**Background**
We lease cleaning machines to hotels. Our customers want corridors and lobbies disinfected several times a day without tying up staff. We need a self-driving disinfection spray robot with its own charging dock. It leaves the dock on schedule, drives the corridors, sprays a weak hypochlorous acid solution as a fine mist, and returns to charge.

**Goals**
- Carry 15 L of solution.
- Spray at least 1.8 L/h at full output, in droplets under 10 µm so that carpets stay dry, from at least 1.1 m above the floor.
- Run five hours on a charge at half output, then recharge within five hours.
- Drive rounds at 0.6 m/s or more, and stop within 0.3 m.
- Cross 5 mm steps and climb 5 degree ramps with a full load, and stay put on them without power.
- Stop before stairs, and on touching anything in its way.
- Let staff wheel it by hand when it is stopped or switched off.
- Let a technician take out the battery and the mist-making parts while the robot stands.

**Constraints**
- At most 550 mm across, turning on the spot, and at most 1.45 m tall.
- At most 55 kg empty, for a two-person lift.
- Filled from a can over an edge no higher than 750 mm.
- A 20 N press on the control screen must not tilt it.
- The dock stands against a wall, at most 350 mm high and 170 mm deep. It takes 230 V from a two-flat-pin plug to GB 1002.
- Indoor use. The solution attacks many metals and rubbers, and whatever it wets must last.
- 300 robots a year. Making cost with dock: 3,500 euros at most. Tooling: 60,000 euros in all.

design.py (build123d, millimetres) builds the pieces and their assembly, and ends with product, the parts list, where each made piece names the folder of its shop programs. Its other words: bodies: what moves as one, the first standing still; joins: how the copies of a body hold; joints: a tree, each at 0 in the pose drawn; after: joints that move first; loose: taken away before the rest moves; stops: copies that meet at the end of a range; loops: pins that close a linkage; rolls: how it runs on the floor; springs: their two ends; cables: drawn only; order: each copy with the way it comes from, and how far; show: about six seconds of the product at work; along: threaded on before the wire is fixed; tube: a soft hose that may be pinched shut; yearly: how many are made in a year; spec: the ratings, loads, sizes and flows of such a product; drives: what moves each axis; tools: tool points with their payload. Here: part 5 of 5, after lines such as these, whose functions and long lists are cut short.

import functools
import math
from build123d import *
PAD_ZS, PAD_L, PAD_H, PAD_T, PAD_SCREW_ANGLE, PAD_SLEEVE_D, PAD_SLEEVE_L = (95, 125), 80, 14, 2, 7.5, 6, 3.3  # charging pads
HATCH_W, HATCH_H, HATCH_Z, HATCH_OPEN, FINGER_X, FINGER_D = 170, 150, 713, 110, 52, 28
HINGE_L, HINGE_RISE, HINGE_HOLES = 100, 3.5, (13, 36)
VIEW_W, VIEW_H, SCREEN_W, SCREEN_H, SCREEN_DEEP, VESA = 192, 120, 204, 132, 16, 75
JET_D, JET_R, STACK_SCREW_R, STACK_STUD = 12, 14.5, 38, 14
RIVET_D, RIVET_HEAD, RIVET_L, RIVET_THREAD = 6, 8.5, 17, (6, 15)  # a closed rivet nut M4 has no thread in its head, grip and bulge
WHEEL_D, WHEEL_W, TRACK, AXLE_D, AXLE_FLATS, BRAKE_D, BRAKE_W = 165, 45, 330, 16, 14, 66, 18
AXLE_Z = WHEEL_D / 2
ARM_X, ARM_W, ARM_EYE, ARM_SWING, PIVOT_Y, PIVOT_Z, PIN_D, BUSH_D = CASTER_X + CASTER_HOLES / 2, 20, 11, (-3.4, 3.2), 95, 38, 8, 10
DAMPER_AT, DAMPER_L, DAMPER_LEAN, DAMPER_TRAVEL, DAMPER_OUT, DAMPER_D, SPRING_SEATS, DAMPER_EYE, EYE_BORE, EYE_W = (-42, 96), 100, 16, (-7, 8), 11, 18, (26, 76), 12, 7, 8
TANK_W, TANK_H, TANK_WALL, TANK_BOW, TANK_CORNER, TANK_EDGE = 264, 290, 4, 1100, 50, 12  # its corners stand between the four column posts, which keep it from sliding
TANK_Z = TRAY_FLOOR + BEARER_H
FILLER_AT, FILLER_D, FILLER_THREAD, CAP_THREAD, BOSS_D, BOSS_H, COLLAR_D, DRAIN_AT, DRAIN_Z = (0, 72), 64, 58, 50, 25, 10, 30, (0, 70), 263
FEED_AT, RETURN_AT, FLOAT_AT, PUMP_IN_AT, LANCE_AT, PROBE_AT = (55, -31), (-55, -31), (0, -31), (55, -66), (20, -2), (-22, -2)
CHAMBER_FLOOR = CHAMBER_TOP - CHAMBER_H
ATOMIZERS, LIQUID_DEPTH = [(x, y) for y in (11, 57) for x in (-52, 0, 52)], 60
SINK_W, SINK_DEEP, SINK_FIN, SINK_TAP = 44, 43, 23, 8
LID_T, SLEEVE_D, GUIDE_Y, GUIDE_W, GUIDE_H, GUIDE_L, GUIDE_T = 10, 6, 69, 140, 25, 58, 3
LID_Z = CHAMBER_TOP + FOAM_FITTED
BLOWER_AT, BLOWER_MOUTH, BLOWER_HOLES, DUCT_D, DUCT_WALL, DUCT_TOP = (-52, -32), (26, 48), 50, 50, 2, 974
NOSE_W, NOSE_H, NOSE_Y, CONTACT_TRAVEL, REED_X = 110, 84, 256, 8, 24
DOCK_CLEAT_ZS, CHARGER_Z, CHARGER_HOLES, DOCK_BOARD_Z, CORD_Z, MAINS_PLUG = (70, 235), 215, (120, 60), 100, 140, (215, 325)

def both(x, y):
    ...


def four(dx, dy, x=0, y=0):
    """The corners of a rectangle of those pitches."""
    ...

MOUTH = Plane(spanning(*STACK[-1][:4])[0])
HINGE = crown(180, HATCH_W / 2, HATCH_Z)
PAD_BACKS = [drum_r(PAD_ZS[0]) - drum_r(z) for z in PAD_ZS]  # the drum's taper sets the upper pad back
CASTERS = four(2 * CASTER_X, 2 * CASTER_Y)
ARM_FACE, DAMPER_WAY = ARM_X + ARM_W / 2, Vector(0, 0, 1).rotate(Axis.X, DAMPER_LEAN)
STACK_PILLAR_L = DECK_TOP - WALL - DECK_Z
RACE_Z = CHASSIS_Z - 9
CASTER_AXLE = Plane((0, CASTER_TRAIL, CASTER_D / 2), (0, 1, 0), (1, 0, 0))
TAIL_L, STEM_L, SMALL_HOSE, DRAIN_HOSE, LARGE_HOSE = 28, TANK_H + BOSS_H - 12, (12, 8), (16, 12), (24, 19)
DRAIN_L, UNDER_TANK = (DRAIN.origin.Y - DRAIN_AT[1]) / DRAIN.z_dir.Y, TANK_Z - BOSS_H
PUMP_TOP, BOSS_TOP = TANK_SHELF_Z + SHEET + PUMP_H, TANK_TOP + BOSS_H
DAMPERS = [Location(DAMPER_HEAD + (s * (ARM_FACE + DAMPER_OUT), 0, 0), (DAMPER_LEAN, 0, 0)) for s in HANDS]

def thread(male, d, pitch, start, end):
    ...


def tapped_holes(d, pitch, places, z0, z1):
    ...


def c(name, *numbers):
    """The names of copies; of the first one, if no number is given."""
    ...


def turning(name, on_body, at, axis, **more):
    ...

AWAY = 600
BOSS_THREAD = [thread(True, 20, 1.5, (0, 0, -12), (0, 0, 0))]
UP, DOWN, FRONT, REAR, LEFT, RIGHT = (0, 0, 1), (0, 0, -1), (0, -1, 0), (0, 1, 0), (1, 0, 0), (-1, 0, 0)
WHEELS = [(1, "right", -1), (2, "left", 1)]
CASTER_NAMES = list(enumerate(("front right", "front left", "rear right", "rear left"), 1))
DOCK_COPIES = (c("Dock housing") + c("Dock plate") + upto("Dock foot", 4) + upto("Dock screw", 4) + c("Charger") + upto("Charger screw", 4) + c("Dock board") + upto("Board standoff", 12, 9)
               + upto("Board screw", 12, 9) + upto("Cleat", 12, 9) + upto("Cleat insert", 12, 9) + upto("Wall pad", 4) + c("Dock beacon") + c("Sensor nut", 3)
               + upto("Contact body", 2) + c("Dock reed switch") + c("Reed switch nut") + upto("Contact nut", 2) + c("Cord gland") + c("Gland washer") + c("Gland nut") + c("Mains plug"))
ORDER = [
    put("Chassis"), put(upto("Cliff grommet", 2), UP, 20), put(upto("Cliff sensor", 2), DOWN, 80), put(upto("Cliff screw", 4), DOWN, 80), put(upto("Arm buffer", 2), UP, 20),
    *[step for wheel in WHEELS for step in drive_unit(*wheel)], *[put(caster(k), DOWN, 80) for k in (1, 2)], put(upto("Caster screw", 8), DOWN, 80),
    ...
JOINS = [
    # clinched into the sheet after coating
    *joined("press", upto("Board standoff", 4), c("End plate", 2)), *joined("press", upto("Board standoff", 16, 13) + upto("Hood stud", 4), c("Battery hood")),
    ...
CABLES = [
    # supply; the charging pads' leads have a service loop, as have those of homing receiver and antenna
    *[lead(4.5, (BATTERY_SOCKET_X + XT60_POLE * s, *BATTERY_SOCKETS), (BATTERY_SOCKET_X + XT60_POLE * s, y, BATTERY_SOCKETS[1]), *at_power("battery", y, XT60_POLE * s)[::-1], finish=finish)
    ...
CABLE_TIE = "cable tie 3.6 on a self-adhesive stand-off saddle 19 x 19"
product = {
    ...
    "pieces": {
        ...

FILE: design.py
        "Pillar screw": {"bought": "ISO7380 M5x12"},
        "Skirt": {"folder": "skirt", "material": "ABS", "finish": "white paint"},
        "Slot screw": {"bought": "ISO7380 M5x12", "finish": "blackened steel"},
        "Diffuser": {"folder": "diffuser", "material": "PC", "finish": "#dcecff plastic"},
        "Light strip": {"bought": "potted LED strip 12 V 2 W, cool white", "finish": "#f4faff plastic", "material": "polyurethane", "grams": 12},
        "Door cleat": {"folder": "door_cleat", "material": "ABS", "finish": "white plastic"},
        "Small insert": {"bought": "INSERT M4x6"},
        "Service door": {"folder": "service_door", "material": "ABS", "finish": "white paint"},
        "Door screw": {"bought": "ISO7380 M4x8", "finish": "stainless steel"},
        "Charging pad": {"folder": "charging_pad", "material": "copper", "finish": "nickel"},
        "Pad sleeve": {"bought": "flanged spacer sleeve 4.2 x 6 x 3.3, tinned brass", "finish": "nickel", "material": "brass", "grams": 1},
        "Pad screw": {"bought": "ISO7380 M4x16", "finish": "stainless steel"},
        "Pad nut": {"bought": "ISO10511 M4", "finish": "stainless steel"},
        "Homing receiver": {"bought": "infrared docking receiver with two eyes, 5 V", "finish": "black plastic", "material": "PC", "grams": 6},
        "Dock magnet": {"bought": "MAGNET 15x5"},
        "Antenna": {"bought": "self-adhesive dual-band Wi-Fi antenna", "finish": "black plastic", "material": "PET", "grams": 2},
        "Bumper": {"bought": "pressure-sensitive safety edge 22 x 10, 1500 long, with 8k2 end resistor", "finish": "#1c2328 rubber", "material": "rubber EPDM", "grams": 282},
        "Harness tie": {"bought": CABLE_TIE, "finish": "white plastic", "material": "PA6", "grams": 2},
        "Lead tie": {"bought": CABLE_TIE, "finish": "white plastic", "material": "PA6", "grams": 2},
        "Upper plate": {"folder": "upper_plate", "material": "mild steel S235", "finish": "dark grey paint"},
        "Harness grommet": {"bought": "rubber grommet 20 x 3", "finish": "black rubber", "material": "rubber", "grams": 2},
        "Cliff bracket": {"folder": "cliff_bracket", "material": "steel DC01", "finish": "dark grey paint"},
        "Cliff bracket screw": {"bought": "ISO7380 M4x6"},
        "Front cliff sensor": {"bought": "time-of-flight distance switch M12 x 1, 12 V 0.5 W, range 1 m, 10 ms", "finish": "black plastic", "material": "brass", "grams": 20, "threads": [thread(True, 12, 1, (0, 0, -24), (0, 0, 0))]},
        "Sensor nut": {"bought": "ISO4035 M12x1", "finish": "stainless steel"},
        "Pillar stud": {"bought": "STUD M5x12"},
        "Shoulder pillar": {"bought": "hexagon standoff M5 x 90, female both ends", "finish": "aluminium", "material": "aluminium", "grams": 11, "threads": [thread(False, 5, 0.8, (0, 0, 0), (0, 0, 18)), thread(False, 5, 0.8, (0, 0, 90), (0, 0, 72))]},
        "Column post": {"folder": "column_post", "material": "aluminium 6063-T6", "finish": "aluminium"},
        "Column post screw": {"bought": "ISO7380 M5x16"},
        "Slot nut": {"bought": "T-slot nut M5 with spring ball for 20 profile, slot 6", "finish": "zinc steel", "material": "steel", "grams": 2, "threads": [thread(False, 5, 0.8, (0, 0, -0.6), (0, 0, -5.2))]},
        "Shelf washer": {"bought": "ISO7089 M5"},
        "Shelf screw": {"bought": "ISO7380 M5x12"},
        "Tank shelf": {"folder": "tank_shelf", "material": "steel DC01", "finish": "dark grey paint"},
        "Chamber shelf": {"folder": "chamber_shelf", "material": "steel DC01", "finish": "dark grey paint"},
        "Shelf grommet": {"bought": "rubber grommet 20 x 2", "finish": "black rubber", "material": "rubber", "grams": 2},
        "Harness clip": {"bought": "self-adhesive stand-off cable clip 17", "finish": "white plastic", "material": "PA6", "grams": 2},
        "Top plate": {"folder": "top_plate", "material": "aluminium 5052-H32", "finish": "aluminium"},
        "Mist board": {"folder": "mist_board", "material": "FR4", "finish": "green"},
        "Tray mat": {"folder": "tray_mat", "material": "rubber EPDM", "finish": "black rubber"},
        "Drip tray": {"folder": "drip_tray", "material": "ABS", "finish": "grey plastic"},
        "Spill pipe": {"folder": "spill_pipe", "material": "ABS", "finish": "grey plastic"},
        "Tank bearer": {"folder": "tank_bearer", "material": "ABS", "finish": "grey plastic"},
        "Leak sensor": {"bought": "optical leak sensor 5 V, self-adhesive", "finish": "black plastic", "material": "PC", "grams": 3},
        "Tank": {"folder": "tank", "material": "HDPE", "finish": "#e8e6dc plastic"},
        "Filler neck": {"bought": "spin-weld boss M58 x 2, HDPE", "finish": "#e8e6dc plastic", "material": "HDPE", "grams": 25, "threads": [thread(False, FILLER_THREAD, 2, (0, 0, 6), (0, 0, -TANK_WALL))]},
        "Bowl seal": {"bought": "ORING 66x2", "material": "rubber FKM"},
        "Fill bowl": {"folder": "fill_bowl", "material": "PP", "finish": "#e8e6dc plastic"},
        "Filler sleeve": {"bought": "flanged reducing bush M58 x 2 to M50 x 2, PP", "finish": "grey plastic", "material": "PP", "grams": 14,
                          "threads": [thread(True, FILLER_THREAD, 2, (0, 0, -17), (0, 0, -7)), thread(False, CAP_THREAD, 2, (0, 0, 2), (0, 0, -7))]},
        "Filler cap": {"bought": "screw plug M50 x 2 with wing and FKM seal", "finish": "#2a62b8 plastic", "material": "PP", "grams": 18, "threads": [thread(True, CAP_THREAD, 2, (0, 0, -8), (0, 0, 0))]},
        "Tank boss": {"bought": "spin-weld boss M20 x 1.5, HDPE", "finish": "#e8e6dc plastic", "material": "HDPE", "grams": 6, "threads": [thread(False, 20, 1.5, (0, 0, 10), (0, 0, -4))]},
        "Port seal": {"bought": "ORING 22x2", "material": "rubber FKM"},
        "Return tail": {"bought": "hose tail M20 x 1.5 to 19, PP", "finish": "grey plastic", "material": "PP", "grams": 8, "threads": BOSS_THREAD},
        "Suction lance": {"bought": "suction lance with strainer, M20 x 1.5 to 8, PP", "finish": "grey plastic", "material": "PP", "grams": 30, "threads": BOSS_THREAD},
        "Level probe": {"bought": "level probe with nine bistable reeds, M20 x 1.5, PP", "finish": "grey plastic", "material": "PP", "grams": 45, "threads": BOSS_THREAD},
        "Drain elbow": {"bought": "swivel elbow M20 x 1.5 to hose tail 12, PP", "finish": "grey plastic", "material": "PP", "grams": 12, "threads": [thread(True, 20, 1.5, (*DRAIN_AT, UNDER_TANK + 12), (*DRAIN_AT, UNDER_TANK))]},
        "Drain hose": {"bought": "FKM rubber hose 12 x 16", "finish": "black rubber", "material": "rubber FKM", "grams": 18, "tube": 16},
        "Drain hose clip": {"bought": "stainless spring hose clip 16", "finish": "stainless steel", "material": "stainless steel", "grams": 3},
        "Drain coupling": {"bought": "valved bulkhead coupling M16 x 1.5 with hose tail 12, PP", "finish": "grey plastic", "material": "PP", "grams": 14, "threads": [thread(True, 16, 1.5, (0, 0, -14), (0, 0, 0))]},
        "Drain nut": {"bought": "back nut M16 x 1.5, PP", "finish": "grey plastic", "material": "PP", "grams": 1, "threads": [thread(False, 16, 1.5, (0, 0, 0), (0, 0, 4))]},
        "Pump": {"bought": "diaphragm pump 24 V 10 W, 1 L/min, PP and FKM, suppressed", "finish": "black plastic", "material": "PP", "grams": 320},
        "Pump screw": {"bought": "ISO7380 M4x6"},
        "Suction hose": {"bought": "FKM rubber hose 8 x 12", "finish": "black rubber", "material": "rubber FKM", "grams": 15, "tube": 12},
        "Feed hose": {"bought": "FKM rubber hose 8 x 12", "finish": "black rubber", "material": "rubber FKM", "grams": 10, "tube": 12},
        "Return hose": {"bought": "FKM rubber hose 19 x 24", "finish": "black rubber", "material": "rubber FKM", "grams": 35, "tube": 24},
        "Small hose clip": {"bought": "stainless spring hose clip 12", "finish": "stainless steel", "material": "stainless steel", "grams": 2},
        "Large hose clip": {"bought": "stainless spring hose clip 24", "finish": "stainless steel", "material": "stainless steel", "grams": 4},
        "Chamber frame": {"folder": "chamber_frame", "material": "mild steel S235", "finish": "dark grey paint"},
        "Frame screw": {"bought": "ISO7380 M4x6", "finish": "stainless steel"},
        "Chamber": {"folder": "chamber", "material": "PP", "finish": "#e8e6dc plastic"},
        "Atomizer": {"bought": "ultrasonic atomizer module 1.7 MHz 24 V 25 W, 350 mL/h, with oscillator and heat sink", "finish": "black paint", "material": "PP", "grams": 105,
                     "threads": [thread(True, 24, 1.5, (0, 0, 12), (0, 0, 1)), *tapped_holes(4, 0.7, [(0, 0)], -SINK_DEEP, SINK_TAP - SINK_DEEP)]},
        "Sink shroud": {"folder": "sink_shroud", "material": "aluminium 5052-H32", "finish": "dark grey paint"},
        "Shroud screw": {"bought": "ISO7380 M4x8", "finish": "stainless steel"},
        "Sink fan": {"bought": "axial fan 40 x 40 x 20, 24 V 2 W, 5 L/s, 100 Pa, coated", "finish": "black plastic", "material": "PBT", "grams": 32},
        "Fan screw": {"bought": "TAPPING 4.2x9.5", "finish": "stainless steel"},
        "Feed fitting": {"bought": "bulkhead hose tail M12 x 1 to 8, PP", "finish": "grey plastic", "material": "PP", "grams": 4, "threads": [thread(True, 12, 1, (0, 0, 12), (0, 0, 1))]},
        "Float switch": {"bought": "reed float switch M12 x 1, PP", "finish": "#e8e6dc plastic", "material": "PP", "grams": 14, "threads": [thread(True, 12, 1, (0, 0, -12), (0, 0, -1))]},
        "Large seal": {"bought": "ORING 26x2", "material": "rubber FKM"},
        "Small seal": {"bought": "ORING 14x2", "material": "rubber FKM"},
        "Large ring nut": {"bought": "back nut M24 x 1.5, PP", "finish": "grey plastic", "material": "PP", "grams": 2, "threads": [thread(False, 24, 1.5, (0, 0, 0), (0, 0, 6))]},
        "Small ring nut": {"bought": "back nut M12 x 1, PP", "finish": "grey plastic", "material": "PP", "grams": 1, "threads": [thread(False, 12, 1, (0, 0, 0), (0, 0, 6))]},
        "Standpipe": {"folder": "standpipe", "material": "PP", "finish": "grey plastic"},
        "Lid gasket": {"folder": "lid_gasket", "material": "foam", "finish": "black foam"},
        "Lid sleeve": {"bought": "stainless spacer sleeve 4.3 x 6 x 17", "finish": "stainless steel", "material": "stainless steel", "grams": 2},
        "Chamber lid": {"folder": "chamber_lid", "material": "PP", "finish": "#e8e6dc plastic"},
        "Guide plate": {"folder": "guide_plate", "material": "PP", "finish": "#e8e6dc plastic"},
        "Lid seal": {"bought": "pipe grommet seal 50 in 58, 13 long, EPDM", "finish": "black rubber", "material": "rubber EPDM", "grams": 11},
        "Mist duct": {"folder": "mist_duct", "material": "PP", "finish": "grey plastic"},
        "Duct collar": {"folder": "duct_collar", "material": "PP", "finish": "#e8e6dc plastic"},
        "Duct cuff": {"bought": "pipe connector cuff 50 to 42, EPDM", "finish": "black rubber", "material": "rubber EPDM", "grams": 18},
        "Lid screw": {"bought": "ISO7380 M4x22", "finish": "stainless steel"},
        "Blower": {"bought": "centrifugal blower fan 97 x 33, 24 V 12 W, brushless, coated", "finish": "black plastic", "material": "PBT", "grams": 190},
        "Blower screw": {"bought": "ISO7380 M4x8", "finish": "stainless steel"},
        "Shoulder": {"folder": "shoulder", "material": "ABS", "finish": "white paint"},
        "Sonar insert": {"folder": "sonar_insert", "material": "ABS", "finish": "#8b8d90 plastic"},
        "Sonar": {"bought": "ultrasonic ranging sensor 5 V, twin 14 mm transducers", "finish": "#74777b plastic", "material": "aluminium", "grams": 12},
        "Front panel": {"folder": "front_panel", "material": "ABS", "finish": "white paint"},
        "Left panel": {"folder": "left_panel", "material": "ABS", "finish": "white paint"},
        "Right panel": {"folder": "right_panel", "material": "ABS", "finish": "white paint"},
        "Rear panel": {"folder": "rear_panel", "material": "ABS", "finish": "white paint"},
        "Panel rib": {"folder": "panel_rib", "material": "ABS", "finish": "white plastic"},
        "Cleat": {"folder": "cleat", "material": "ABS", "finish": "white plastic"},
        "Cleat insert": {"bought": "INSERT M5x8"},
        "Rear tab": {"folder": "rear_tab", "material": "steel DC01", "finish": "dark grey paint"},
        "Cleat screw": {"bought": "ISO4762 M5x12"},
        "Rib pad": {"bought": "self-adhesive foam pad 20 x 10 x 4", "finish": "black foam", "material": "foam", "grams": 0.2},
        "Hook sleeve": {"bought": "spacer sleeve 5.3 x 8.5 x 8", "finish": "zinc steel", "material": "steel", "grams": 2},
        "Hook screw": {"bought": "ISO4762 M5x20"},
        "Tab screw": {"bought": "ISO7380 M5x12"},
        "Rear panel screw": {"bought": "ISO7380 M4x8", "finish": "stainless steel"},
        "Filter mat": {"bought": "open-cell air filter foam 112 x 80 x 5, self-adhesive rim", "finish": "black foam", "material": "foam", "grams": 2},
        "Microphone": {"bought": "microphone capsule in rubber holder", "finish": "grey plastic", "material": "ABS", "grams": 3},
        "Gauge lens": {"folder": "gauge_lens", "material": "PC", "finish": "#d2e8ff plastic"},
        "Gauge board": {"folder": "gauge_board", "material": "FR4", "finish": "green"},
        "Lens screw": {"bought": "TAPPING 2.9x9.5"},
        "Stop button": {"bought": "emergency stop button 22 mm, latching, two NC contacts, 24 V 3 A", "finish": "#c0281e plastic", "material": "PA6", "grams": 45, "threads": [thread(True, 22, 1, (0, 0, -14), (0, 0, 0))]},
        "Stop button nut": {"bought": "ring nut M22 x 1", "finish": "black plastic", "material": "PA6", "grams": 2, "threads": [thread(False, 22, 1, (0, 0, 0), (0, 0, 5))]},
        "Power switch": {"bought": "latching power switch 19 mm, 24 V 5 A", "finish": "stainless steel", "material": "stainless steel", "grams": 20, "threads": [thread(True, 19, 1, (0, 0, -14), (0, 0, 0))]},
        "Power switch nut": {"bought": "ring nut M19 x 1", "finish": "zinc steel", "material": "steel", "grams": 3, "threads": [thread(False, 19, 1, (0, 0, 0), (0, 0, 3))]},
        "Brake release button": {"bought": "momentary push button 19 mm, one NO contact, 24 V 3 A", "finish": "stainless steel", "material": "stainless steel", "grams": 20, "threads": [thread(True, 19, 1, (0, 0, -14), (0, 0, 0))]},
        "Brake release nut": {"bought": "ring nut M19 x 1", "finish": "zinc steel", "material": "steel", "grams": 3, "threads": [thread(False, 19, 1, (0, 0, 0), (0, 0, 3))]},
        "Supply socket": {"bought": "panel socket 19 mm for a 5.5 x 2.1 plug, 24 V 3 A", "finish": "black plastic", "material": "PA6", "grams": 12, "threads": [thread(True, 19, 1, (0, 0, -14), (0, 0, 0))]},
        "Supply socket nut": {"bought": "ring nut M19 x 1", "finish": "zinc steel", "material": "steel", "grams": 3, "threads": [thread(False, 19, 1, (0, 0, 0), (0, 0, 3))]},
        "Hatch": {"folder": "hatch", "material": "ABS", "finish": "white paint"},
        "Finger pull": {"bought": "snap-in flush pull 28", "finish": "white plastic", "material": "PP", "grams": 3},
        "Fixed hinge leaf": {"bought": "stainless hinge 100 x 42 with stop", "finish": "stainless steel", "material": "stainless steel", "grams": 35},
        "Hatch hinge leaf": {"bought": "stainless hinge 100 x 42 with stop", "finish": "stainless steel", "material": "stainless steel", "grams": 28},
        "Hinge screw": {"bought": "ISO7380 M4x12", "finish": "stainless steel"},
        "Hinge nut": {"bought": "ISO10511 M4", "finish": "stainless steel"},
        "Magnet catch": {"bought": "magnetic catch 15 N", "finish": "white plastic", "material": "ABS", "grams": 12},
        "Strike plate": {"bought": "self-adhesive strike plate 30 x 12", "finish": "zinc steel", "material": "steel", "grams": 3},
        "Deck": {"folder": "deck", "material": "ABS", "finish": "white paint"},
        "Bezel gasket": {"folder": "bezel_gasket", "material": "foam", "finish": "black foam"},
        "Bezel": {"folder": "bezel", "material": "acrylic", "finish": "#101012 plastic"},
        "Touch screen": {"bought": "8.9 inch touch screen panel computer 12 V 6 W", "finish": "#8fb4bc plastic", "material": "ABS", "grams": 420, "threads": tapped_holes(4, 0.7, both(VESA / 2, 0), -SCREEN_DEEP, 8 - SCREEN_DEEP)},
        "Screen bracket": {"folder": "screen_bracket", "material": "steel DC01", "finish": "dark grey paint"},
        "Screen screw": {"bought": "ISO7380 M4x8"},
        "Stack": {"folder": "stack", "material": "HDPE", "finish": "white plastic"},
        "Stack rivet nut": {"bought": "closed-end countersunk rivet nut M4 x 17 with head seal, stainless 316", "finish": "stainless steel", "material": "stainless steel", "grams": 2, "threads": tapped_holes(4, 0.7, [(0, 0)], *RIVET_THREAD)},
        "Stack pillar": {"bought": "hexagon standoff M4 x 28, female, with stud M4 x 14, stainless", "finish": "stainless steel", "material": "stainless steel", "grams": 9, "threads": [thread(False, 4, 0.7, (0, 0, 0), (0, 0, 10)), thread(True, 4, 0.7, (0, 0, STACK_PILLAR_L + STACK_STUD), (0, 0, STACK_PILLAR_L))]},
        "Stack screw": {"bought": "ISO7380 M4x10", "finish": "stainless steel"},

        "Dock housing": {"folder": "dock_housing", "material": "ABS", "finish": "white paint"},
        "Dock plate": {"folder": "dock_plate", "material": "steel DC01", "finish": "black paint"},
        "Dock foot": {"bought": "FOOT 12x3"},
        "Wall pad": {"bought": "FOOT 20x8"},
        "Dock beacon": {"bought": "infrared docking beacon M12 x 1, 12 to 36 V 0.5 W, coded beams", "finish": "black plastic", "material": "PC", "grams": 10, "threads": [thread(True, 12, 1, (0, 0, -18), (0, 0, 0))]},
        "Dock screw": {"bought": "ISO7380 M5x8"},
        "Charger": {"bought": "enclosed class II LiFePO4 charger 230 V to 29.2 V 8 A, with fuse", "finish": "black plastic", "material": "PC", "grams": 950, "threads": tapped_holes(4, 0.7, four(*CHARGER_HOLES), 0, 8)},
        "Charger screw": {"bought": "ISO7380 M4x8"},
        "Dock board": {"folder": "dock_board", "material": "FR4", "finish": "green"},
        "Contact body": {"bought": "spring-loaded charging contact M12, 20 A, 8 N", "finish": "nickel", "material": "brass", "grams": 25, "threads": [thread(True, 12, 1, (0, 0, -34), (0, 0, 0))]},
        "Contact plunger": {"bought": "spring-loaded charging contact M12, 20 A, 8 N", "finish": "gold", "material": "brass", "grams": 12},
        "Dock reed switch": {"bought": "reed switch in a threaded barrel M8 x 1, 0.5 A", "finish": "black plastic", "material": "PA6", "grams": 6, "threads": [thread(True, 8, 1, (0, 0, -20), (0, 0, 0))]},
        "Reed switch nut": {"bought": "ISO4035 M8x1", "finish": "stainless steel"},
        "Contact nut": {"bought": "ISO4035 M12x1", "finish": "stainless steel"},
        "Gland washer": {"bought": "rubber sealing washer 16 x 21 x 1.2", "finish": "black rubber", "material": "rubber EPDM", "grams": 1},
        "Cord gland": {"bought": "GLAND M16"},
        "Mains plug": {"bought": "moulded mains plug 250 V 6 A, two flat pins", "finish": "white plastic", "material": "PVC", "grams": 20},
        "Gland nut": {"bought": "gland lock nut M16 x 1.5", "finish": "grey plastic", "material": "PA6", "grams": 2, "threads": [thread(False, 16, 1.5, (0, 0, 0), (0, 0, 4))]},
    },
    "bodies": {
        "frame": ["Chassis-1"],
        **{f"{hand} arm": c("Drive arm", k) + c("Arm bush", 2 * k - 1, 2 * k) + c("Hub stator", k) + c("Hub brake", k) + c("Axle cap", k) + c("Axle screw", k, k + 2)
           + c("Caster seat", k) + c("Caster plate", k + 2) + c("Caster screw", 2 * k + 7, 2 * k + 8) + c("Tail screw", 2 * k - 1, 2 * k) + c("Damper sleeve", k) + c("Damper screw", k) for k, hand, _ in WHEELS},
        **{f"{hand} damper": c("Damper body", k) + c("Damper spring", k) for k, hand, _ in WHEELS},
        **{f"{hand} damper rod": c("Damper rod", k) for k, hand, _ in WHEELS},
        **{f"{hand} wheel": c("Hub rotor", k) + c("Hub bearing", 2 * k - 1, 2 * k) + c("Tyre", k) for k, hand, _ in WHEELS},
        **{f"{name} swivel": c("Caster fork", k) for k, name in CASTER_NAMES},
        **{f"{name} caster": c("Caster wheel", k) for k, name in CASTER_NAMES},
        "dock": DOCK_COPIES,
        **{f"contact {k}": c("Contact plunger", k) for k in (1, 2)},
        "hatch": c("Hatch") + c("Finger pull") + c("Hatch hinge leaf") + c("Strike plate") + c("Filter mat") + c("Hinge screw", 3, 4) + c("Hinge nut", 3, 4),
    },
    "joins": JOINS,
    "joints": [
        *[turning(f"{hand} arm", "frame", (s * ARM_X, PIVOT_Y, PIVOT_Z), LEFT, range=list(ARM_SWING)) for _, hand, s in WHEELS],
        *[turning(f"{hand} damper", "frame", DAMPERS[k - 1].position, LEFT) for k, hand, _ in WHEELS],
        *[{"name": f"{hand} damper rod", "type": "slide", "on": f"{hand} damper", "moves": f"{hand} damper rod", "at": list(DAMPERS[k - 1].position), "axis": list(-DAMPER_WAY), "range": list(DAMPER_TRAVEL)} for k, hand, _ in WHEELS],
        *[turning(f"{hand} wheel", f"{hand} arm", (s * TRACK / 2, 0, AXLE_Z), LEFT) for _, hand, s in WHEELS],
        *[turning(f"{name} swivel", on_body, (*CASTERS[k - 1], RACE_Z), UP) for (k, name), on_body in zip(CASTER_NAMES, ("frame", "frame", "right arm", "left arm"))],
        *[turning(f"{name} caster", f"{name} swivel", Vector(CASTERS[k - 1]) + CASTER_AXLE.origin, LEFT) for k, name in CASTER_NAMES],
        turning("hatch", "frame", HINGE.offset(HINGE_RISE).origin, UP, range=[0, HATCH_OPEN], holds_by=["Magnet catch-1", "Strike plate-1"]),
        # The dock stays at the wall, and the robot drives off it
        {"name": "dock", "type": "slide", "on": "frame", "moves": "dock", "at": [0, NOSE_Y, PAD_ZS[0]], "axis": list(REAR), "range": [0, AWAY], "loose": True},
        # Each plunger's spring lies inside the bought contact.
        *[{"name": f"contact {k}", "type": "slide", "on": "dock", "moves": f"contact {k}", "at": [0, NOSE_Y, z], "axis": list(FRONT), "range": [way * CONTACT_TRAVEL / 2 - back for way in (-1, 1)], "after": {"dock": AWAY}}
          for k, z, back in zip((1, 2), PAD_ZS, PAD_BACKS)],
    ],
    "loops": [{"between": [f"{hand} damper rod", f"{hand} arm"], "at": list((DAMPERS[k - 1] * Pos(Z=-DAMPER_L)).position), "axis": list(LEFT)} for k, hand, _ in WHEELS],
    "springs": [{"copy": f"Damper spring-{k}", **{end: [body, list((DAMPERS[k - 1] * Pos(Z=-seat)).position)] for end, body, seat in zip(("from", "to"), (f"{hand} damper", f"{hand} damper rod"), SPRING_SEATS)}} for k, hand, _ in WHEELS],
    "stops": [
        *[{"joint": f"{hand} arm", "at": at, "between": c(a, k) + c(b, k)} for k, hand, _ in WHEELS for at, a, b in zip(ARM_SWING, ("Damper rod", "Drive arm"), ("Damper body", "Arm buffer"))],
        *[{"joint": f"contact {k}", "at": way * CONTACT_TRAVEL / 2 - PAD_BACKS[k - 1], "between": [f"Contact plunger-{k}", f"Contact body-{k}"]} for k in (1, 2) for way in (-1, 1)],
        {"joint": "hatch", "at": 0, "between": ["Strike plate-1", "Magnet catch-1"]},
        {"joint": "hatch", "at": HATCH_OPEN, "between": ["Hatch hinge leaf-1", "Fixed hinge leaf-1"]},
    ],
    "drives": [{"joint": f"{hand} wheel", "by": [f"Hub stator-{k}", f"Hub rotor-{k}"], "rated": 4.7, "peak": 12, "speed": 1080, "brake": True} for k, hand, _ in WHEELS],
    "rolls": {"along": list(FRONT), "wheels": [[f"{hand} wheel", f"Tyre-{k}"] for k, hand, _ in WHEELS] + [[f"{name} caster", f"Caster wheel-{k}"] for k, name in CASTER_NAMES]},
    # The payload is the liquid in the tank.
    "tools": [{"on": "Tank-1", "at": [0, 0, TANK_Z + TANK_H / 2], "payload_kg": 15}],
    "cables": CABLES,
    "order": ORDER,
    "show": [{"light": True, "seconds": 0.5}, {"move": {"roll": AWAY, "dock": AWAY, **{f"contact {k}": CONTACT_TRAVEL / 2 - back for k, back in enumerate(PAD_BACKS, 1)}}, "seconds": 2},
             {"move": {"hatch": 100}, "seconds": 1}, {"move": {"hatch": 0}, "seconds": 1},
             {"move": {f"{name} swivel": 180 for _, name in CASTER_NAMES}, "seconds": 0.5}, {"move": {"roll": 0, "dock": 0, "contact 1": 0, "contact 2": 0}, "seconds": 2}],
    # The mass is an estimate: 44 kg for the empty robot and 3 for its dock.
    # IP 20 holds for the covers; the underside is open round the wheels
    # "water" is a weak hypochlorous acid solution, and the air carries its fog
    "spec": {"grams": 47000, "size": [None, None, 1300], "volts": 25.6, "watts": 145, "run_hours": 5, "ip": 20,
             "flows": [{"of": "water", "bar": 1, "in": [*LANCE_AT, BOSS_TOP - STEM_L + 4], "out": [*FEED_AT, CHAMBER_FLOOR + 5], "bore": 4},
                       {"of": "water", "bar": 0, "in": [*RETURN_AT, CHAMBER_FLOOR + LIQUID_DEPTH - 4], "out": [*RETURN_AT, BOSS_TOP - 8], "bore": 12},
                       {"of": "air", "bar": 0.002, "in": [*BLOWER_AT, LID_Z + LID_T + 10], "out": list(MOUTH.offset(-1).origin), "bore": 10}]},
}
